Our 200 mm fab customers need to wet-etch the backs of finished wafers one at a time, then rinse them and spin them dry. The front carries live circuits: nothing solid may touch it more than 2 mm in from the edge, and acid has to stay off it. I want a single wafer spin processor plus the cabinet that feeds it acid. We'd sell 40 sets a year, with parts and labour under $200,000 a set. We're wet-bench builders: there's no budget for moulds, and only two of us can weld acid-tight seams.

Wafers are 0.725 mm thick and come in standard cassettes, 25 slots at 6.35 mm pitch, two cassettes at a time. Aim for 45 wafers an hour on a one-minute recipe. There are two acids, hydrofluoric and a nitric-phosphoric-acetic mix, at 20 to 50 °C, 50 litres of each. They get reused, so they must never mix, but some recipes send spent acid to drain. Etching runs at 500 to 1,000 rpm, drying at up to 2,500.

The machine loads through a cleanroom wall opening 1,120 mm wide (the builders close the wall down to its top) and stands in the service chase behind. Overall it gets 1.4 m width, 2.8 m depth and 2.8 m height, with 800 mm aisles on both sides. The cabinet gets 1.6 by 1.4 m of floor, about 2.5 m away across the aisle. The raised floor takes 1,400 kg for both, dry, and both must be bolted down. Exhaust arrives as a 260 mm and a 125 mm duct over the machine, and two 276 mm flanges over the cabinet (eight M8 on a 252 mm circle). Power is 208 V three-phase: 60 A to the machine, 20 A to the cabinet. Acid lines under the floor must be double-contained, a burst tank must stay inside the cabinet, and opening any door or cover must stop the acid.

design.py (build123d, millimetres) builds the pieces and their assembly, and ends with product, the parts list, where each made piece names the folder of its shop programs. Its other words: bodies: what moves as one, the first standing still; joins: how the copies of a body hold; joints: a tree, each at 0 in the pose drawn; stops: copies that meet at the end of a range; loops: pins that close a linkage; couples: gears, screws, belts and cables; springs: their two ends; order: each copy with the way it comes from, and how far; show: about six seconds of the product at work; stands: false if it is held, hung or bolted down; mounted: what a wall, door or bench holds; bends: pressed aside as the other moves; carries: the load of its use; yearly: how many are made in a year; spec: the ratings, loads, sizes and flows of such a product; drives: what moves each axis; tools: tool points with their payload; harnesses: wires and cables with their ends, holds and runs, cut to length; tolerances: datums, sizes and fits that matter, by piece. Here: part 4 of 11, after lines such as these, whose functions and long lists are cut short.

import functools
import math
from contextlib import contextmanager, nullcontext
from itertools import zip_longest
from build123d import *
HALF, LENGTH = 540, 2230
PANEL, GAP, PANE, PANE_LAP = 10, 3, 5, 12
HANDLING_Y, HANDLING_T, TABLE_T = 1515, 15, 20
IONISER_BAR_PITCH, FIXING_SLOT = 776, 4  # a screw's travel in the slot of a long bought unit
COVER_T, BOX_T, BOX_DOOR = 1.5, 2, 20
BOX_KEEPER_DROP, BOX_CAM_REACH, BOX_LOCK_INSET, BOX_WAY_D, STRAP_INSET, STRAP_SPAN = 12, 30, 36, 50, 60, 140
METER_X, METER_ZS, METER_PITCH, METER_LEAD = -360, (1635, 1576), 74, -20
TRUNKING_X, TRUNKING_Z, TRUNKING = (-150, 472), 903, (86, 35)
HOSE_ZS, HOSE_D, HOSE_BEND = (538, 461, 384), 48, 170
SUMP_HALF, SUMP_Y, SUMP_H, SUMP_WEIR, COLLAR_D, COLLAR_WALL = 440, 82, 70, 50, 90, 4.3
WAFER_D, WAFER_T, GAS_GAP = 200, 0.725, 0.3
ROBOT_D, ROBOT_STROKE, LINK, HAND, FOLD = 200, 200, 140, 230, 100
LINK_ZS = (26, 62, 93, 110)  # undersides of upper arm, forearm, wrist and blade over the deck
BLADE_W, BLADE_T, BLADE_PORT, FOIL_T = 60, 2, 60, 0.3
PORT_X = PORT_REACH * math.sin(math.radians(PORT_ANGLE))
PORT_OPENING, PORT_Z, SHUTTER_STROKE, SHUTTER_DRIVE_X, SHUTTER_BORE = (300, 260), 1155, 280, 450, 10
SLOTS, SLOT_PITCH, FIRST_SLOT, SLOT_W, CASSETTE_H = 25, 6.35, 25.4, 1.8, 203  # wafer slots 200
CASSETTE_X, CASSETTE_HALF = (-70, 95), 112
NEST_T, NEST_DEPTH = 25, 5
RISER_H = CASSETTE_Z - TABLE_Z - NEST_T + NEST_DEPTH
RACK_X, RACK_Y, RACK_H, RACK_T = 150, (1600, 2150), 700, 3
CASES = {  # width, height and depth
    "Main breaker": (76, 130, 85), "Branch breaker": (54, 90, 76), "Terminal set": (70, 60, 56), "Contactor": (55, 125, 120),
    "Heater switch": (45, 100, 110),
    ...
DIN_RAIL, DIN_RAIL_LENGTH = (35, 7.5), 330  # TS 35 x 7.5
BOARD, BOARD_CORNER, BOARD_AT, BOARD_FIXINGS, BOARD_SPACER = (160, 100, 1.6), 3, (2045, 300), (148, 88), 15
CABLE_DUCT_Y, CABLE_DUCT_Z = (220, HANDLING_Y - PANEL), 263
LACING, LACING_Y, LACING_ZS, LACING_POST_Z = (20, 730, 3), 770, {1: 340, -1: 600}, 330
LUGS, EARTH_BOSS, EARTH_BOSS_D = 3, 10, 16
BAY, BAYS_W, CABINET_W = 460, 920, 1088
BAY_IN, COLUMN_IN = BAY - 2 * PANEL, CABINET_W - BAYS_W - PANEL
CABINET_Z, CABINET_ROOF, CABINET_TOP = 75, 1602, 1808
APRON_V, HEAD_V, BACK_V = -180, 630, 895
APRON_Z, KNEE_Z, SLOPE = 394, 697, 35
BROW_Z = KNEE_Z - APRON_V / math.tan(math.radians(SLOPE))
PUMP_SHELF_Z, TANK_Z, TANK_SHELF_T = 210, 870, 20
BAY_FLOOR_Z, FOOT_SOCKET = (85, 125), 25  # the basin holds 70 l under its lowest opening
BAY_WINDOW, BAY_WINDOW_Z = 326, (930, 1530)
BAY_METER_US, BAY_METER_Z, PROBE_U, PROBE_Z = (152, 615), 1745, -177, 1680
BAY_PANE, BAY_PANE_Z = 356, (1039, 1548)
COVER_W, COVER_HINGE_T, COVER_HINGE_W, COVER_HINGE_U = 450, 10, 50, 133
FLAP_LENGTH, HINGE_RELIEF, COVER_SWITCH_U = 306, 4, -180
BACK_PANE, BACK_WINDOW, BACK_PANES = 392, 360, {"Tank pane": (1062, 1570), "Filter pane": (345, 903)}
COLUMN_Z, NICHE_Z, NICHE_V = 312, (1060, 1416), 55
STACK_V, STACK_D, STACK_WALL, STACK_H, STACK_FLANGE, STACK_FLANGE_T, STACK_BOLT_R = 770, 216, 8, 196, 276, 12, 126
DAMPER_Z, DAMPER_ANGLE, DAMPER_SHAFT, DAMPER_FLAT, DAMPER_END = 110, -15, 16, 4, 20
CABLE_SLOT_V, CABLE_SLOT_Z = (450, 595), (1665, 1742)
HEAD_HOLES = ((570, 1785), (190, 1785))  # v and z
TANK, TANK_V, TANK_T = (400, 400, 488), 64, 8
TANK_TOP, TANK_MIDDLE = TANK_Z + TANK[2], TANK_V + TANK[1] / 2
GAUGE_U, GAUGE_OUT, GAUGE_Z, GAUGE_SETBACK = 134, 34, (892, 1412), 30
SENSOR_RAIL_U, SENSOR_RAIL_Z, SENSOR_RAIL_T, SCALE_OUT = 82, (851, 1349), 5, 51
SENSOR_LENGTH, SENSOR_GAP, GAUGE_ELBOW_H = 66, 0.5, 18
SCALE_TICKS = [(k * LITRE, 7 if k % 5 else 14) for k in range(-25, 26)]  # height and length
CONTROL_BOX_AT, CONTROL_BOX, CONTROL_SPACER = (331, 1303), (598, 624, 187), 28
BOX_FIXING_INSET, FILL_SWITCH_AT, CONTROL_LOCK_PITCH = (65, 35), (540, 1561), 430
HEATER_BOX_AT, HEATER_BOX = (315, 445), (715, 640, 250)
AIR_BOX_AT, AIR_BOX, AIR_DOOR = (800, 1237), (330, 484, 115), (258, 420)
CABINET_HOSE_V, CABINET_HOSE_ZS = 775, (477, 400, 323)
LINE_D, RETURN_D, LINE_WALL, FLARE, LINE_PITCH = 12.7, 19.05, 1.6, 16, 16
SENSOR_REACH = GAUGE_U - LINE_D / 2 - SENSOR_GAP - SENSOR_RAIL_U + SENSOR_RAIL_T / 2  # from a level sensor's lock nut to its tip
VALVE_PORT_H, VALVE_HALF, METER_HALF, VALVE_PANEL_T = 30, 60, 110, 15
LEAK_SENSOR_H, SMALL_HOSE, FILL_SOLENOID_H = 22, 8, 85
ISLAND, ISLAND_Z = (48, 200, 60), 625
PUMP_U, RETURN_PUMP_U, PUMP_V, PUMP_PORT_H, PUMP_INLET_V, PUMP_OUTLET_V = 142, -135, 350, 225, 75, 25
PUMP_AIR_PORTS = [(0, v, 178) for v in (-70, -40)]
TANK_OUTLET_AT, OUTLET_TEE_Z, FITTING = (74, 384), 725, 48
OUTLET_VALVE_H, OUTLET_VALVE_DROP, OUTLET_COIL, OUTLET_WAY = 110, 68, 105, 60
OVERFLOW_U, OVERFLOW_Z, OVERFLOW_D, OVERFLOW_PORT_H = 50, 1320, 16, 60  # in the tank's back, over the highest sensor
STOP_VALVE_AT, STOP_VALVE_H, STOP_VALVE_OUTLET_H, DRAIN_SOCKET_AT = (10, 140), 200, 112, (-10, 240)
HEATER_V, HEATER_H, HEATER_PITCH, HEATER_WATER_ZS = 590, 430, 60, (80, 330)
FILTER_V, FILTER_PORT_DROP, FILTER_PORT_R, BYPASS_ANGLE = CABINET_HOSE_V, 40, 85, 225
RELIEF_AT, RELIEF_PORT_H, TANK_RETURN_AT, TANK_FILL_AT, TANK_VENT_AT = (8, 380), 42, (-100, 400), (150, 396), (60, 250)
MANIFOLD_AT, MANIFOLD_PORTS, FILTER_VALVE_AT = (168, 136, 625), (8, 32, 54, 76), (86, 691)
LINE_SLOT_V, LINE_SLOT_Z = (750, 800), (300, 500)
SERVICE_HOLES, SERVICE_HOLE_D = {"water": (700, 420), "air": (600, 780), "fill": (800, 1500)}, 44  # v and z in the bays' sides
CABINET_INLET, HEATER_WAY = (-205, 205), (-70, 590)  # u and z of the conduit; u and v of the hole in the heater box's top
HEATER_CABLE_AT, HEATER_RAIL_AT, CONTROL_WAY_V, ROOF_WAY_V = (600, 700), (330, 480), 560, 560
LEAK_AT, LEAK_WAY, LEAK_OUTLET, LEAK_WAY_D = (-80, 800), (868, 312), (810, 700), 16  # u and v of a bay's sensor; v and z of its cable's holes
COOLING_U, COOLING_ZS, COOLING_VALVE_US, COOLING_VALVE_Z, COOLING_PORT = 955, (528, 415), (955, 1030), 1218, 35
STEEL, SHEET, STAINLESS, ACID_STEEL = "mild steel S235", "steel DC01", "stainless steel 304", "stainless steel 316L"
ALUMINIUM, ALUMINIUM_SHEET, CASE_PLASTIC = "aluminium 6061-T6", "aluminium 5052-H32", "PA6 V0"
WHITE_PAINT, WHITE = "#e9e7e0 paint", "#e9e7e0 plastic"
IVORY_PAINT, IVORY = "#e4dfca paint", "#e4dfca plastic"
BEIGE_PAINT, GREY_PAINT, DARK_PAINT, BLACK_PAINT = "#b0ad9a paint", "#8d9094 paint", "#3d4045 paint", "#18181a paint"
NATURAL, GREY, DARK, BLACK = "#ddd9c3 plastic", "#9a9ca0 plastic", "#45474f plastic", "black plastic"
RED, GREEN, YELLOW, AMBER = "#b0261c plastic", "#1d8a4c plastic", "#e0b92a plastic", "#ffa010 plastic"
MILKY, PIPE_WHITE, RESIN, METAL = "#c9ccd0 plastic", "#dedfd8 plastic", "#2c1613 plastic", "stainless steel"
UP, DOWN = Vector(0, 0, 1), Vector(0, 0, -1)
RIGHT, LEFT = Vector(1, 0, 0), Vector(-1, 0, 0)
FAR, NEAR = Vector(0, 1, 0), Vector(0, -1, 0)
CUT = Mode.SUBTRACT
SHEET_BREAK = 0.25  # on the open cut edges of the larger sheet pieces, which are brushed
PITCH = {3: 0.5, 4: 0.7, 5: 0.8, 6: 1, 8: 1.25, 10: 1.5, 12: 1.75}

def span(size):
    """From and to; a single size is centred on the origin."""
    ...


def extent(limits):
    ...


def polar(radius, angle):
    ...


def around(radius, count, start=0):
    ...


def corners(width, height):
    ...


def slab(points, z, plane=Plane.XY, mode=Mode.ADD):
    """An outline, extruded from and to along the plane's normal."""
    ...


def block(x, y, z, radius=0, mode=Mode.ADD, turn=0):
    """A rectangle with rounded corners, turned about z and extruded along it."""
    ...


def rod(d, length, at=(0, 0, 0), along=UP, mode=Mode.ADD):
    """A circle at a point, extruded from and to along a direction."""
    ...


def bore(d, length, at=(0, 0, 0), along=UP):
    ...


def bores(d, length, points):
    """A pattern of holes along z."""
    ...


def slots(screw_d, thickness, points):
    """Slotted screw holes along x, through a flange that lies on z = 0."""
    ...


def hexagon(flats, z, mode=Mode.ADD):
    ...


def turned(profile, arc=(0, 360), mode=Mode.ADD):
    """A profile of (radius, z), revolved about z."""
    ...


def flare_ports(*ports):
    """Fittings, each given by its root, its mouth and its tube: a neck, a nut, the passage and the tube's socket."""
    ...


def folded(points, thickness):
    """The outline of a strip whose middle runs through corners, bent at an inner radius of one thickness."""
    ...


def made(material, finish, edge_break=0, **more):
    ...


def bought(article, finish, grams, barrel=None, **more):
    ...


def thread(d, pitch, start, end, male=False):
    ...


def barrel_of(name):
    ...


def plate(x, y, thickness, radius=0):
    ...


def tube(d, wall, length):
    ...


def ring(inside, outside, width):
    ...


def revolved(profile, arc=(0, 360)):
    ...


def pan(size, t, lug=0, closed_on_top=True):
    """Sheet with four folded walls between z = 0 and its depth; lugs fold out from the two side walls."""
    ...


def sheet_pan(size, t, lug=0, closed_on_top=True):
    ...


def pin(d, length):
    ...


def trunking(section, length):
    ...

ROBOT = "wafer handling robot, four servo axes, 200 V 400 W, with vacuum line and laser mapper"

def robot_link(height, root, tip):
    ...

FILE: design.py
@bought(ROBOT, WHITE_PAINT, 750, material=ALUMINIUM)
def make_robot_forearm():
    return robot_link(LINK_ZS[2] - LINK_ZS[1] - 1, 72, 62)


@bought(ROBOT, WHITE_PAINT, 320, material=ALUMINIUM)
def make_robot_wrist():
    height = LINK_ZS[3] - LINK_ZS[2]
    with BuildPart() as piece:
        block((-55, 80), BLADE_W + 2, (0, height), 10)
        block((-55, -25), 44, (height, height + 8), 4)
        bore(3, (4, height), (BLADE_PORT, 0))
        rod(40, (-20, 0))
    return piece.part


@made("ceramic Al2O3", "#efe9d8 plastic")
def make_blade():
    """A channel in its underside leads the vacuum from the wrist to the pad."""
    with BuildPart() as piece:
        slab([(40, -BLADE_W / 2, 3), (HAND + 40, -BLADE_W / 2, 25), (HAND + 40, BLADE_W / 2, 25), (40, BLADE_W / 2, 3)], (0, BLADE_T))
        bore(36, (BLADE_T - 0.4, BLADE_T), (HAND, 0))
        block((BLADE_PORT - 6.2, HAND + 6.2), 12.4, (0, FOIL_T), 3, CUT)
        block((BLADE_PORT - 2, HAND + 2), 4, (0, 0.9), 1.5, CUT)
        bore(3, (0, BLADE_T), (HAND, 0))
    return piece.part


@made(ACID_STEEL, METAL)
def make_blade_foil():
    with BuildPart() as piece:
        block((BLADE_PORT - 6, HAND + 6), 12, (0, FOIL_T), 3)
        bore(3, (0, FOIL_T), (BLADE_PORT, 0))
    return piece.part


@made(ALUMINIUM, "aluminium")
def make_port_riser():
    return ring(60, 100, RISER_H)


def cassette_outline(margin):
    (front, back), half = CASSETTE_X, CASSETTE_HALF + margin
    return [(front - margin, -half, 4), (40 + margin / 2, -half, 4), (back + margin, 45 - half - margin / 2, 4),
            (back + margin, half - 45 + margin / 2, 4), (40 + margin / 2, half, 4), (front - margin, half, 4)]


@made(ALUMINIUM, "black anodised aluminium")
def make_cassette_nest():
    with BuildPart() as piece:
        slab(cassette_outline(10), (NEST_DEPTH - NEST_T, NEST_DEPTH))
        slab(cassette_outline(0.4), (0, NEST_DEPTH), mode=CUT)
    return piece.part


@bought("wafer cassette 200 mm, 25 slots", "#2a2c38 plastic", 620, material="PP ESD", prop=True)
def make_cassette():
    """It stands on its bar end, open toward -x."""
    pocket, ribs, end = WAFER_D + 2, WAFER_D - 14, 12
    with BuildPart() as piece:
        slab(cassette_outline(0), (0, CASSETTE_H))
        block((-2 * WAFER_D, ribs / 2), ribs, (end, CASSETTE_H - end), ribs / 2 - 0.5, CUT)
        block((0, WAFER_D), 110, (end, CASSETTE_H - end), mode=CUT)
        with BuildSketch(*[Plane.XY.offset(FIRST_SLOT - SLOT_W / 2 + SLOT_PITCH * k) for k in range(SLOTS)]):
            with Locations((-pocket / 2, 0)):
                SlotCenterToCenter(pocket, pocket)
        extrude(amount=SLOT_W, mode=CUT)
    return piece.part


@made("PVC", "blue clear")
def make_port_shutter():
    return plate(2 * (SHUTTER_DRIVE_X - PORT_X - 15), PORT_OPENING[1] + 20, 6, 5)


SHUTTER_DRIVE = "guided rodless air cylinder 10 x 280 with reed switches, and a two-channel safety switch at its lower end"


@bought(SHUTTER_DRIVE, "aluminium", 520, material=ALUMINIUM)
def make_shutter_cylinder():
    with BuildPart() as piece:
        block(26, SHUTTER_STROKE + 150, (0, 28))
        bore(SHUTTER_BORE + 0.1, SHUTTER_STROKE + 90, (0, 0, 15), FAR)
        block((0, 13), SHUTTER_STROKE + 90, (12.95, 17.05), mode=CUT)
    return piece.part


@bought(SHUTTER_DRIVE, "aluminium", 130, material=ALUMINIUM)
def make_shutter_slider():
    with BuildPart() as piece:
        rod(SHUTTER_BORE, 90, (0, 0, 15), FAR)
        block((0, 14), 90, (13, 17))
        block((13.5, 40), 90, (8, 22))
    return piece.part


@made(STEEL, WHITE_PAINT, edge_break=SHEET_BREAK)
def make_rack_floor():
    return plate(2 * SUMP_HALF, (0, LENGTH - HANDLING_Y - 4), RACK_T)


@made("galvanised steel DX51D", "zinc steel")
def make_rack_plate():
    """The units sit on z = 0; its foot folds back at y = 0."""
    with BuildPart() as piece:
        slab(folded([(RACK_H, -RACK_T / 2), (RACK_T / 2, -RACK_T / 2), (RACK_T / 2, -45)], RACK_T), extent(RACK_Y), Plane.YZ)
    return piece.part


def rail_clip(width):
    """A recess for the mounting rail between two springy jaws, whose barbs snap behind its brims."""
    brim, top, jaw, barb, root = DIN_RAIL[0] / 2, DIN_RAIL[1], 1.5, 0.6, 24
    block(width, DIN_RAIL[0], (0, top), mode=CUT)
    for hand in (1, -1):
        for y in (brim - 2, brim + jaw):
            block(width, sorted((hand * y, hand * (y + 2))), (0, root), mode=CUT)
        slab([(hand * brim, 3), (hand * brim, top - 1), (hand * (brim - barb), top - 1), (hand * (brim - barb), top - 2)], width, Plane.YZ)


def rack_unit(width, height, depth, ears=True, clip=False):
    """A case with a terminal strip on its face, and a fixing ear above and below or a clip for the mounting rail."""
    with BuildPart() as piece:
        block(width, height, (0, depth - 8), 2)
        block(width - 14, height - 40, (depth - 8, depth))
        if ears:
            block(width - 10, height + 30, (0, 3), 2)
        if clip:
            rail_clip(width)
    return piece.part


def rail_unit(name):
    return rack_unit(*CASES[name], ears=False, clip=True)


@bought("servo drive 200 V 750 W with safe torque off", DARK, 1500)
def make_servo_drive():
    return rack_unit(*CASES["Servo drive"])


@bought("eight-axis drive 48 V 10 A", DARK, 1400)
def make_axis_drive():
    return rack_unit(*CASES["Axis drive"])


@bought("robot controller 200 V 600 W", GREY_PAINT, 7000)
def make_robot_controller():
    return rack_unit(*CASES["Robot controller"])


@bought("latching 3/2 vacuum solenoid valve 24 V 2 W with filtered vent and vacuum switch, 6 mm fittings", GREY, 160)
def make_vacuum_valve():
    """It vents the blade to let a wafer go, keeps its state when the power fails, and its switch reports that a wafer is held."""
    return rack_unit(*CASES["Vacuum valve"])


@bought("machine controller 24 V 40 W, with inputs, and outputs and sensor supplies fused at 2 A", GREY, 1800, material=CASE_PLASTIC)
def make_machine_controller():
    return rack_unit(*CASES["Machine controller"], clip=True)


@bought("power supply 208 V to 24 V 20 A, four outputs with an electronic fuse of 5 A each", GREY, 1300, material=CASE_PLASTIC)
def make_control_supply():
    return rail_unit("Control supply")


@bought("power supply 208 V to 48 V 10 A", GREY, 1300, material=CASE_PLASTIC)
def make_drive_supply():
    return rail_unit("Drive supply")


@bought("circuit breaker, three poles, 208 V 16 A", GREY, 360, material=CASE_PLASTIC)
def make_branch_breaker():
    return rail_unit("Branch breaker")


@bought("set of rail terminals 16 mm2 with earth terminals and end stops", GREY, 240, material=CASE_PLASTIC)
def make_terminal_set():
    return rail_unit("Terminal set")


@bought("solid-state relay, two poles, 208 V 20 A, on a heat sink with two earth terminals, input 24 V", DARK, 420, material=CASE_PLASTIC)
def make_heater_switch():
    return rail_unit("Heater switch")


@bought("mounting rail TS 35 x 7.5, 330 long", "zinc steel", 110, material=STEEL)
def make_mounting_rail():
    brim, top = DIN_RAIL[0] / 2, DIN_RAIL[1] - 0.5
    with BuildPart() as piece:
        slab(folded([(-brim, top), (-13, top), (-13, 0.5), (13, 0.5), (13, top), (brim, top)], 1), DIN_RAIL_LENGTH, Plane.YZ)
    return piece.part


@made("FR4", "green plastic")
def make_interlock_board():
    """Relays give the permit while the doors are shut, the exhaust draws and the sump is dry; the key switch bridges doors and exhaust."""
    return plate(*BOARD, BOARD_CORNER)


@bought("hexagon spacer M3 x 15, male and female", "brass", 3, (3, PITCH[3], 6))
def make_board_spacer():
    with BuildPart() as piece:
        hexagon(5.5, (0, BOARD_SPACER))
        barrel_of("Board spacer")
    return piece.part


@made("PVC", GREY)
def make_cable_duct():
    return trunking(TRUNKING, extent(CABLE_DUCT_Y))


@made(STEEL, WHITE_PAINT)
def make_lacing_bar():
    return plate(LACING[0], (0, LACING[1]), LACING[2])


@bought("weld-on earth stud M6 with a serrated flange nut", "zinc steel", 22, material=STEEL)
def make_earth_stud():
    """Its nut stands clear for two lugs."""
    nut = EARTH_BOSS + LUGS
    with BuildPart() as piece:
        rod(EARTH_BOSS_D, (0, EARTH_BOSS))
        rod(6, (0, nut + 8))
        rod(13, (nut, nut + 1))
        hexagon(10, (nut, nut + 6))
    return piece.part


@bought("ioniser bar, 800 long, ten emitters, 24 V 10 W", WHITE, 650, material="ABS")
def make_ioniser_bar():
    with BuildPart() as piece:
        block(800, 30, (0, 3), 3)
        slots(4, 3, pair(IONISER_BAR_PITCH))
        block(750, 30, (3, 36), 3)
        for x in range(-315, 316, 70):
            rod(14, (36, 44), (x, 0))
    return piece.part


@bought("contactor, three poles, 65 A, coil 24 V", DARK, 900, material=CASE_PLASTIC)
def make_contactor():
    return rail_unit("Contactor")


@bought("configurable safety relay 24 V, two-channel inputs, four safe outputs of 2 A", YELLOW, 250, material=CASE_PLASTIC)
def make_safety_relay():
    return rail_unit("Safety relay")


@bought("pilot valve island, 16 spring-return solenoids 24 V, with a dump valve, a throttled purge outlet "
        "and a supply plug for the solenoids alone", GREY, 1400)
def make_valve_island():
    return rack_unit(*ISLAND)


# ======== Chemical cabinet

STEPPED_BACK = [(BACK_V, CABINET_ROOF), (HEAD_V, CABINET_ROOF, 4), (HEAD_V, CABINET_TOP), (0, CABINET_TOP)]
BAY_PROFILE = [(APRON_V, CABINET_Z), (BACK_V, CABINET_Z), *STEPPED_BACK, (0, BROW_Z, 4), (APRON_V, KNEE_Z)]


AIR_HOLE_AT = (AIR_BOX_AT[0] - AIR_BOX[0] / 4, AIR_BOX_AT[1])


def bay_side(inner=True):
    """x and y are the cabinet's v and z; cables pass through its head, and lines through the inner sides."""
    slab(BAY_PROFILE, (0, PANEL))
    block(CABLE_SLOT_V, CABLE_SLOT_Z, (0, PANEL), 36, CUT)
    bore(LEAK_WAY_D, (0, PANEL), LEAK_WAY if inner else LEAK_OUTLET)
    if inner:
        block(LINE_SLOT_V, LINE_SLOT_Z, (0, PANEL), 20, CUT)
        bores(SERVICE_HOLE_D, (0, PANEL), SERVICE_HOLES.values())


@made("PVC", IVORY)
def make_bay_side():
    with BuildPart() as piece:
        bay_side()
    return piece.part


@made("PVC", IVORY)
def make_bay_bolted_side():
    with BuildPart() as piece:
        bay_side()
    return piece.part


@made("PVC", IVORY)
def make_bay_outer_side():
    with BuildPart() as piece:
        bay_side(inner=False)
        bores(8, (0, PANEL), HEAD_HOLES)
        bore(50, (0, PANEL), AIR_HOLE_AT)
        bores(HOSE_D + 0.1, (0, PANEL), [(CABINET_HOSE_V, z) for z in CABINET_HOSE_ZS])
    return piece.part


def bay_front(bay):
    """Its window is open toward the folding cover."""
    side, jamb, (low, high) = BAY_IN / 2, BAY_WINDOW / 2, BAY_WINDOW_Z
    with BuildPart() as piece:
        slab([(-side, low), (-jamb, low), (-jamb, high, 4), (jamb, high, 4), (jamb, low), (side, low), (side, CABINET_TOP), (-side, CABINET_TOP)],
             (-PANEL, 0))
        block(BAY_IN, (CABINET_TOP - PANEL, CABINET_TOP), (-PANEL, -PANEL / 2), mode=CUT)  # a ledge for the lid
        bores(12, (-PANEL, 0), [(BAY_METER_US[bay] - BAY * (bay + 0.5) + x, BAY_METER_Z) for x in (0, METER_LEAD)])
    return piece.part


@made("PVC", IVORY)
def make_first_bay_front():
    return bay_front(0)


@made("PVC", IVORY)
def make_second_bay_front():
    return bay_front(1)


@made("PVC", IVORY)
def make_bay_back():
    with BuildPart() as piece:
        block(BAY_IN, (CABINET_Z, CABINET_ROOF), (-PANEL, 0))
        for low, high in BACK_PANES.values():
            block(BACK_PANE + 1, (low - 0.5, high + 0.5), (-4, 0), 4, CUT)
            block(BACK_WINDOW, (low + 16, high - 16), (-PANEL, 0), 4, CUT)
    return piece.part


@made("PVC", IVORY)
def make_bay_apron():
    return plate(BAY_IN, (0, APRON_Z - CABINET_Z), PANEL)


@made("PVC", IVORY)
def make_apron_lip():
    return plate(COVER_W, (-24, 0), PANE)


@made("PVC", IVORY)
def make_bay_floor():
    """The bottom of the spill basin, welded to all four walls: nothing pierces it, and the feet screw into blind holes."""
    return plate(BAY_IN, (APRON_V + PANEL, BACK_V - PANEL), extent(BAY_FLOOR_Z))


@made("PVC", IVORY)
def make_pump_shelf():
    with BuildPart() as piece:
        block(BAY_IN, (APRON_V + PANEL, BACK_V - PANEL), (-PANEL, 0))
        bores(12, (-PANEL, 0), [(40 * i, v) for i in range(-4, 5) for v in (*range(-140, 101, 40), *range(720, 841, 40))])
        bore(44, (-PANEL, 0), LEAK_AT)  # the leak sensor comes out here
    return piece.part

@made("PVC", IVORY)
def make_tank_shelf():
    z = (-TANK_SHELF_T, 0)
    with BuildPart() as piece:
        block(BAY_IN, (TANK_V, BACK_V - PANEL), z)
        block(380, (540, 680), z, 20, CUT)  # for lines and air
        bore(OUTLET_WAY, z, TANK_OUTLET_AT)
    return piece.part


@made("PVC", IVORY)
def make_bay_roof():
    with BuildPart() as piece:
        block(BAY_IN, (PANEL, BACK_V - PANEL), (-PANEL, 0))
        bore(STACK_D - 2 * STACK_WALL, (-PANEL, 0), (0, STACK_V))
        bore(30, (-PANEL, 0), (0, ROOF_WAY_V))  # the cables' way into the head
    return piece.part


@made("PVC", IVORY)
def make_head_back():
    with BuildPart() as piece:
        block(BAY_IN, (0, CABINET_TOP - PANEL - CABINET_ROOF), (0, PANEL))
        bore(8, (0, PANEL), (PROBE_U, PROBE_Z - CABINET_ROOF))
    return piece.part


@made("PVC", IVORY)
def make_head_top():
    """A screwed lid over the instruments' terminals."""
    return plate(BAY_IN - 1, (PANEL / 2 + 0.5, HEAD_V), PANEL)


@made("PVC", IVORY)
def make_column_side():
    low, high = NICHE_Z
    with BuildPart() as piece:
        slab([(0, COLUMN_Z), (BACK_V, COLUMN_Z), *STEPPED_BACK, (0, high), (NICHE_V, high, 4), (NICHE_V, low, 4), (0, low)], (0, PANEL))
    return piece.part


@made("PVC", IVORY)
def make_column_upper_front():
    return plate(COLUMN_IN, (0, CABINET_TOP - NICHE_Z[1]), PANEL)


@made("PVC", IVORY)
def make_column_lower_front():
    return plate(COLUMN_IN, (0, NICHE_Z[0] - COLUMN_Z), PANEL)


@made("PVC", IVORY)
def make_niche_back():
    return plate(COLUMN_IN, (-PANEL, extent(NICHE_Z) + PANEL), PANEL)


@made("PVC", IVORY)
def make_niche_sill():
    return plate(COLUMN_IN, (PANEL, NICHE_V), PANEL)


@made("PVC", IVORY)
def make_column_back():
    with BuildPart() as piece:
        block(COLUMN_IN, (0, CABINET_ROOF - COLUMN_Z), (0, PANEL))
        bores(SERVICE_HOLE_D, (0, PANEL), [(COOLING_U - BAYS_W - COLUMN_IN / 2, z - COLUMN_Z) for z in COOLING_ZS])
    return piece.part


@made("PVC", IVORY)
def make_column_deck():
    return plate(COLUMN_IN, (PANEL, BACK_V - PANEL), PANEL)


@made("PVC", IVORY)
def make_column_head_back():
    return plate(COLUMN_IN, (0, CABINET_TOP - CABINET_ROOF), PANEL)


@made("PVC", IVORY)
def make_column_top():
    return plate(COLUMN_IN, (PANEL, HEAD_V - PANEL), PANEL)


@made("PVC", "clear")
def make_bay_pane():
    return plate(BAY_PANE, extent(BAY_PANE_Z), PANE, 2)


FLAP_AXIS = (-COVER_HINGE_T / 2 - PANE, BROW_Z + (COVER_HINGE_T / 2 + PANE) * math.tan(math.radians(SLOPE / 2)))  # v, z
LEAF_AXIS = (APRON_V + COVER_HINGE_T / 2, KNEE_Z - COVER_HINGE_T / 2 * math.tan(math.radians(SLOPE / 2)))


@made("PVC", "clear")
def make_cover_strip():
    """The three leaves of the folding cover run along x from their hinge."""
    return plate((HINGE_RELIEF, BAY_PANE_Z[0] - GAP - FLAP_AXIS[1]), BAY_PANE, PANE)


@made("PVC", "clear")
def make_cover_flap():
    return plate((HINGE_RELIEF, HINGE_RELIEF + FLAP_LENGTH), COVER_W, PANE)


@made("PVC", "clear")
def make_cover_leaf():
    length = LEAF_AXIS[1] - APRON_Z - 2
    with BuildPart() as piece:
        block((HINGE_RELIEF, length), COVER_W, (0, PANE))
        bores(30, (0, PANE), [(length - 42, y) for y in (-42, 0, 42)])
    return piece.part


COVER_HINGE = "PVC flag hinge 2 x 50 with pin"


def flag_leaf():
    """The pin runs along y through the origin; the leaf lies on +x, and serves either way up."""
    block((0, 40), COVER_HINGE_W, COVER_HINGE_T)
    rod(COVER_HINGE_T - 0.2, COVER_HINGE_W, along=FAR)


@bought(COVER_HINGE, IVORY, 32, material="PVC")
def make_cover_hinge_pin_leaf():
    with BuildPart() as piece:
        flag_leaf()
        rod(5, (0, 1.5 * COVER_HINGE_W), along=FAR)
    return piece.part


@bought(COVER_HINGE, IVORY, 28, material="PVC")
def make_cover_hinge_eye_leaf():
    with BuildPart() as piece:
        flag_leaf()
        bore(5.1, COVER_HINGE_W, along=FAR)
    return piece.part


@made("PVC", "clear")
def make_pane_handle():
    with BuildPart() as piece:
        slab([(-80, 0), (-66, 0), (-66, 22, 6), (66, 22, 6), (66, 0), (80, 0), (80, 34, 12), (-80, 34, 12)], 12, Plane.XZ)
    return piece.part


VENT_HOLE, VENT_HOLES = 36, around(48, 4, 45)


@made("PVC", "clear")
def make_vent_plate():
    with BuildPart() as piece:
        block(220, 180, (0, PANEL), 3)
        bores(VENT_HOLE, (0, PANEL), VENT_HOLES)
    return piece.part


@made("PVC", "clear")
def make_vent_disc():
    with BuildPart() as piece:
        turned([(0, 0), (76, 0), (76, PANE), (20, PANE), (20, 22), (0, 22)])
        bores(VENT_HOLE, (0, PANE), VENT_HOLES)
    return piece.part


def back_pane(name):
    with BuildPart() as piece:
        block(BACK_PANE, extent(BACK_PANES[name]), (0, PANE), 4)
        bores(VENT_HOLE, (0, PANE), VENT_HOLES)
    return piece.part


@made("PVC", "clear")
def make_tank_pane():
    return back_pane("Tank pane")


@made("PVC", "clear")
def make_filter_pane():
    return back_pane("Filter pane")


@made("PVC", IVORY)
def make_cover_catch():
    """Turned down, its tongue holds the raised cover."""
    with BuildPart() as piece:
        rod(14, (0, 42))
        slab([(-38, -8, 4), (14, -15, 13), (14, 15, 13), (-38, 8, 4)], (42, 50))
    return piece.part


@made("PVC", IVORY)
def make_stack():
    return tube(STACK_D, STACK_WALL, STACK_H)


@made("PVC", IVORY)
def make_stack_flange():
    return ring(STACK_D - 2 * STACK_WALL, STACK_FLANGE, STACK_FLANGE_T)


@bought("flanged glass-fibre duct 225", RESIN, 1900, material="PP-GF30")
def make_stack_duct():
    r = STACK_D / 2
    return revolved([(r - 4, 0), (STACK_FLANGE / 2, 0), (STACK_FLANGE / 2, STACK_FLANGE_T), (r + 5, STACK_FLANGE_T), (r + 5, 200), (r - 4, 200)])


DAMPER_TIP = STACK_D / 2 + DAMPER_END


@made("PVC", DARK, threads=[thread(DAMPER_SHAFT, 2, UP * -DAMPER_TIP, UP * (3 - STACK_D / 2), True)])
def make_damper_spindle():
    with BuildPart() as piece:
        rod(DAMPER_SHAFT, 2 * DAMPER_TIP)
        block(DAMPER_SHAFT, (DAMPER_FLAT, DAMPER_SHAFT), STACK_D - 2 * STACK_WALL - 4, mode=CUT)
    return piece.part


@made("PVC", IVORY)
def make_damper_blade():
    return pin(STACK_D - 2 * STACK_WALL - 6, (0, PANE))


@made("PVC", DARK, threads=[thread(DAMPER_SHAFT, 2, (0, 0, 0), UP * (DAMPER_END + 4))])
def make_stack_plug():
    """A cap nut on the damper's spindle; it draws the dial against the stack, and so locks the setting."""
    return revolved([(0, 0), (15, 0), (15, 36, 2), (0, 36)])


@made("PVC", IVORY)
def make_damper_dial():
    r = DAMPER_SHAFT / 2 + 0.05
    return revolved([(r, 0), (18, 0), (18, 22), (55, 22), (55, 30), (r, 30)])


@bought("PVC angle ball valve DN15 with lever, for filling", DARK, 150, (22, 1.5, 14), material="PVC")
def make_filling_valve():
    axis = (0, 0, 30)
    with BuildPart() as piece:
        rod(30, (0, 30))
        rod(34, (-25, 45), axis, FAR)
        rod(46, (20, 38), axis, FAR)
        block(18, (-37, -25), (18, 85), 4)
        barrel_of("Filling valve")
        bore(8, (-14, 36))
        bore(7, (0, 45), axis, FAR)
    return piece.part


TANK_COLOUR = "#b79c7c plastic"


def tank_plate(holes):
    """Its origin is under the middle of the bay's front; holes are diameters and places."""
    with BuildPart() as piece:
        block(TANK[0], (TANK_V, TANK_V + TANK[1]), (0, TANK_T), 2 * TANK_T)
        for d, at in holes:
            bore(d, (0, TANK_T), at)
    return piece.part


def tank_wall():
    """One sheet, bent hot and welded up the back."""
    with BuildPart() as piece:
        block(*TANK[:2], (TANK_T, TANK[2] - TANK_T), 2 * TANK_T)
        block(TANK[0] - 2 * TANK_T, TANK[1] - 2 * TANK_T, (0, TANK[2]), TANK_T, CUT)
    return piece.part


@made("PVDF", TANK_COLOUR)
def make_first_tank_wall():
    return tank_wall()


@made("PVDF", TANK_COLOUR)
def make_second_tank_wall():
    return tank_wall()


@made("PVDF", TANK_COLOUR)
def make_tank_floor():
    return tank_plate([(16, TANK_OUTLET_AT)])


@made("PVDF", TANK_COLOUR)
def make_tank_lid():
    """It breathes into the exhausted bay."""
    return tank_plate([(13, TANK_RETURN_AT), (20, TANK_VENT_AT), *((10, (u, TANK_V + GAUGE_SETBACK)) for u in span(2 * GAUGE_U))])


@bought("sight tube 1/2 inch x 520 with PVDF weld-on flare elbows", MILKY, 210, material="PVDF")
def make_level_gauge():
    """Its origin is its lower port, on the tank's front; its upper one stands on the lid."""
    top, lid = extent(GAUGE_Z), TANK_TOP - GAUGE_Z[0]
    turns = [Vector(0, y, z) for y, z in ((0, 0), (0, GAUGE_OUT), (top, GAUGE_OUT), (top, -GAUGE_SETBACK), (lid, -GAUGE_SETBACK))]
    legs = [((0, (b - a).length), a, (b - a).normalized()) for a, b in zip(turns, turns[1:])]
    with BuildPart() as piece:
        for d, leg in zip((14, LINE_D, 17, 20), legs):
            rod(d, *leg)
        for d, y, z in ((20, (-22, 20), GAUGE_OUT), (23, (GAUGE_ELBOW_H, 38), GAUGE_OUT), (27, (top - 52, top - 28), GAUGE_OUT),
                        (20, (top - 30, top + 11), GAUGE_OUT),
                        (20, (top, top + 11), -GAUGE_SETBACK), (28, (lid, lid + 28), -GAUGE_SETBACK)):
            rod(d, y, UP * z, FAR)
        for x in ((-12, -LINE_D / 2), (LINE_D / 2, 12)):  # the lowest sensor looks through one of the elbow's flats
            block(x, (0, GAUGE_ELBOW_H), (GAUGE_OUT - 10, GAUGE_OUT + 10), mode=CUT)
        for d, ((start, end), at, along) in zip((8, 9.5, 8, 9.5), legs):
            bore(d, (start - 4.2, end + 4.2), at, along)
    return piece.part


SCALE_X, TICK = GAUGE_U - SENSOR_RAIL_U + 9, 0.3


@made("PVDF", IVORY)
def make_sensor_rail():
    """Its foot lies on the tank, its web carries the sensors, and its face is the scale, a tick to a litre."""
    t, height = SENSOR_RAIL_T, extent(SENSOR_RAIL_Z)
    with BuildPart() as piece:
        slab(folded([(-48, t / 2), (0, t / 2), (0, SCALE_OUT - t / 2), (SCALE_X + 18, SCALE_OUT - t / 2)], t), height, Plane.XZ)
        for y in ((25 - height / 2, -12), (12, height / 2 - 25)):
            block((20, SCALE_X - 2), y, (SCALE_OUT - t, SCALE_OUT), 3, CUT)
        add([Pos(SCALE_X, y - TICK / 2, SCALE_OUT - TICK) * Solid.make_box(length, TICK, TICK) for y, length in SCALE_TICKS], mode=CUT)
    return piece.part


@bought("capacitive level sensor M12 x 66, PTFE, 24 V, range 4 mm, with lock nut", WHITE, 45, (12, 1, SENSOR_REACH))
def make_level_sensor():
    """It is screwed up to the sight tube, and locked there."""
    with BuildPart() as piece:
        hexagon(19, (0, 6))
        rod(12, (6, SENSOR_LENGTH - SENSOR_REACH))
        barrel_of("Level sensor")
    return piece.part


@bought("optical leak sensor in PFA with a PVC floor clip, 24 V, finds a film of 1 mm", MILKY, 30, material="PVC")
def make_leak_sensor():
    with BuildPart() as piece:
        turned([(0, 0), (14, 0), (14, 14, 2), (5, 14), (5, LEAK_SENSOR_H), (0, LEAK_SENSOR_H)])
        block(12, 30, (0, 1), mode=CUT)
    return piece.part


@bought("air-driven PTFE bellows pump 10 l/min", "#d8cca4 plastic", 4200, material="PTFE")
def make_bellows_pump():
    axis = UP * 100
    with BuildPart() as piece:
        block(136, 270, (0, 12), 6)
        slab([(-27, 12), (27, 12), (27, PUMP_AIR_PORTS[0][2], 12), (-27, PUMP_AIR_PORTS[0][2], 12)], 200, Plane.XZ)
        rod(116, 150, axis, FAR)
        for x, z in corners(90, 90):
            rod(18, 170, axis + (x, 0, z), FAR)
        flare_ports(*[(axis + FAR * v, (0, v, PUMP_PORT_H), d) for v, d in ((PUMP_INLET_V, RETURN_D), (PUMP_OUTLET_V, LINE_D))])
        bore(30, (0, 90), axis, FAR)
    return piece.part


@bought("PVDF solenoid valve DN15, 24 V 8 W, direct-acting, normally shut, with lockable hand override, weld inlet, "
        "and 3/4 and 1/2 flare outlets", MILKY, 730, material="PVDF")
def make_outlet_valve():
    """It hangs under the tank, ahead of every flare joint; the stop button, an open cover or a leak shuts it."""
    centre, tee = DOWN * OUTLET_VALVE_DROP, UP * (OUTLET_TEE_Z - TANK_Z)
    with BuildPart() as piece:
        rod(25, (-OUTLET_VALVE_H, 0))
        block(44, 44, [centre.Z + z for z in span(56)], 6)
        rod(46, (22, OUTLET_COIL), centre, NEAR)
        rod(16, (0, 34), centre + NEAR * 40, LEFT)
        flare_ports((DOWN * OUTLET_VALVE_H, tee + DOWN * FITTING, RETURN_D), (tee, tee + NEAR * FITTING, LINE_D))
        bore(RETURN_D - 2 * LINE_WALL, (-OUTLET_VALVE_H, 0))
    return piece.part


@bought("in-line PFA heat exchanger, heater 208 V 1.8 kW with thermostat and thermal cut-out, water jacket", IVORY, 5200, material="PFA")
def make_heat_exchanger():
    with BuildPart() as piece:
        block(136, 170, (0, 12), 6)
        turned([(0, 12), (62, 12), (62, HEATER_H - 40, 10), (0, HEATER_H - 40)])
        block((-84, 0), 70, (170, 260), 4)
        for z in HEATER_WATER_ZS:
            rod(16, (0, 76), UP * z, FAR)
        flare_ports(*[((0, v, 50), (0, v, HEATER_H), LINE_D) for v in span(HEATER_PITCH)])
        bore(20, HEATER_PITCH + 20, UP * 50, FAR)
    return piece.part


@bought("PTFE back-pressure valve 0.2 MPa, 1/2 flare, outlet M22", WHITE, 260, (22, 1.5, 20), material="PTFE")
def make_relief_valve():
    with BuildPart() as piece:
        turned([(0, 0), (16, 0), (16, 20), (22, 20), (22, 70), (14, 74), (14, 100), (18, 100), (18, 122, 3), (0, 122)])
        barrel_of("Relief valve")
        flare_ports((UP * RELIEF_PORT_H, (0, FITTING, RELIEF_PORT_H), LINE_D))
        bore(12, (-20, RELIEF_PORT_H + 8))
    return piece.part


@bought("PTFE solenoid diaphragm valve 24 V 8 W, normally shut, 10 mm flare, outlet M22", WHITE, 280, (22, 1.5, 20), material="PTFE")
def make_fill_solenoid():
    with BuildPart() as piece:
        turned([(0, 0), (16, 0), (16, 14), (22, 14), (22, 48), (17, 48), (17, FILL_SOLENOID_H, 3), (0, FILL_SOLENOID_H)])
        barrel_of("Fill solenoid")
        rod(20, (0, FITTING), UP * VALVE_PORT_H, FAR)
        bore(8, (0, FITTING), UP * VALVE_PORT_H, FAR)
        bore(8, (-20, VALVE_PORT_H + 5))
    return piece.part


@bought("PFA hand diaphragm valve, 8 mm flare, on a PVC weld-on foot", MILKY, 190, material="PVC")
def make_filter_drain_valve():
    with BuildPart() as piece:
        block(44, 60, (0, 8), 3)
        turned([(0, 8), (19, 8), (19, 50), (12, 52), (12, 60), (22, 60), (22, 104, 4), (0, 104)])
        for y in span(2 * FITTING + 20):
            rod(19, sorted((0, y)), UP * VALVE_PORT_H, FAR)
            rod(27, sorted((0.6 * y, y)), UP * VALVE_PORT_H, FAR)
        bore(6, 2 * FITTING + 20, UP * VALVE_PORT_H, FAR)
    return piece.part


@bought("PFA angle stop valve 1/2 flare on a pedestal, with two side inlets behind its seat", WHITE, 220, (16, 1, 12), material="PFA")
def make_stop_valve():
    """It drains the tank; the filter's drain and the tank's overflow pass it to waste at all times."""
    centre = UP * STOP_VALVE_OUTLET_H
    with BuildPart() as piece:
        block(36, 24, (0, 94))
        turned([(0, 94), (16, 94), (16, 165, 4), (0, 165)])
        rod(12, (0, 24), UP * 150, RIGHT)
        rod(24, (24, 42), UP * 150, RIGHT)
        barrel_of("Stop valve")
        flare_ports((centre + DOWN * 6, UP * STOP_VALVE_H, LINE_D), (centre + FAR * 4, centre + FAR * FITTING, LINE_D))
        rod(22, (0, 26), UP * OVERFLOW_PORT_H, RIGHT)
        bore(12, (24, STOP_VALVE_OUTLET_H - 8))
        bore(8, (24, STOP_VALVE_OUTLET_H))
        bore(OVERFLOW_D, (0, 26), UP * OVERFLOW_PORT_H, RIGHT)
        bore(6, (0, 18), UP * 30, LEFT)
    return piece.part


@bought("PVC air distributor on a weld-on bracket: for each of two pumps a 3/2 solenoid valve 24 V 2 W, "
        "normally shut and vented, and a shuttle valve", GREY, 440, material="PVC")
def make_air_manifold():
    wall = BAY_IN / 2 - MANIFOLD_AT[0]
    with BuildPart() as piece:
        turned([(0, 0), (25, 0, 3), (25, 88), (0, 88)])
        slab([(-25, 88), (wall, 88), (wall, 125), (wall - 6, 125), (wall - 6, 94), (-25, 94)], 50, Plane.XZ)
        rod(16, (94, 112))
        for z in ((6, 42), (46, 82)):  # the solenoids
            block(22, (20, 52), z, 2)
        for z in MANIFOLD_PORTS:
            rod(14, (0, 45), UP * z, LEFT)
            bore(4, (0, 45), UP * z, LEFT)
        bore(5, (4, 112))
    return piece.part


@bought("PFA filter housing with PTFE cartridge 0.1 micron", WHITE, 1500, material="PFA")
def make_chemical_filter():
    with BuildPart() as piece:
        turned([(0, 0), (70, 0), (70, -14), (52, -14), (52, -150, 16), (18, -150), (18, -190), (0, -190)])
        flare_ports(*[((*polar(20, angle), -FILTER_PORT_DROP), (*polar(FILTER_PORT_R, angle), -FILTER_PORT_DROP), LINE_D)
                      for angle in (270, BYPASS_ANGLE, 180)])
        bore(70, (-135, -26))
        bore(6, (-190, -135))
    return piece.part


@made(SHEET, "#c2bda9 paint", edge_break=SHEET_BREAK)
def make_control_box():
    with BuildPart() as piece:
        pan(CONTROL_BOX, BOX_T, closed_on_top=False)
        bore(BOX_WAY_D, (0, CONTROL_BOX[1]), (CONTROL_BOX_AT[0] - CONTROL_WAY_V, 0, -HEATER_WAY[0] - CONTROL_SPACER), NEAR)
    return piece.part


@made(SHEET, "#c2bda9 paint", edge_break=SHEET_BREAK)
def make_control_box_door():
    return sheet_pan((*CONTROL_BOX[:2], BOX_DOOR), BOX_T)


@made("PVC", IVORY)
def make_box_spacer():
    return plate(25, CONTROL_BOX[1] - BOX_FIXING_INSET[1], CONTROL_SPACER)


@made(SHEET, BEIGE_PAINT)
def make_control_blank():
    return plate(156, 156, BOX_T, 3)


@made(SHEET, IVORY_PAINT, edge_break=SHEET_BREAK)
def make_heater_box():
    with BuildPart() as piece:
        pan(HEATER_BOX, BOX_T, closed_on_top=False)
        bore(42, (0, BOX_T), (HEATER_BOX_AT[0] - HEATER_CABLE_AT[0], HEATER_CABLE_AT[1] - HEATER_BOX_AT[1]))
        bore(BOX_WAY_D, (0, HEATER_BOX[1]), (HEATER_BOX_AT[0] - HEATER_WAY[1], 0, -HEATER_WAY[0]), FAR)
    return piece.part
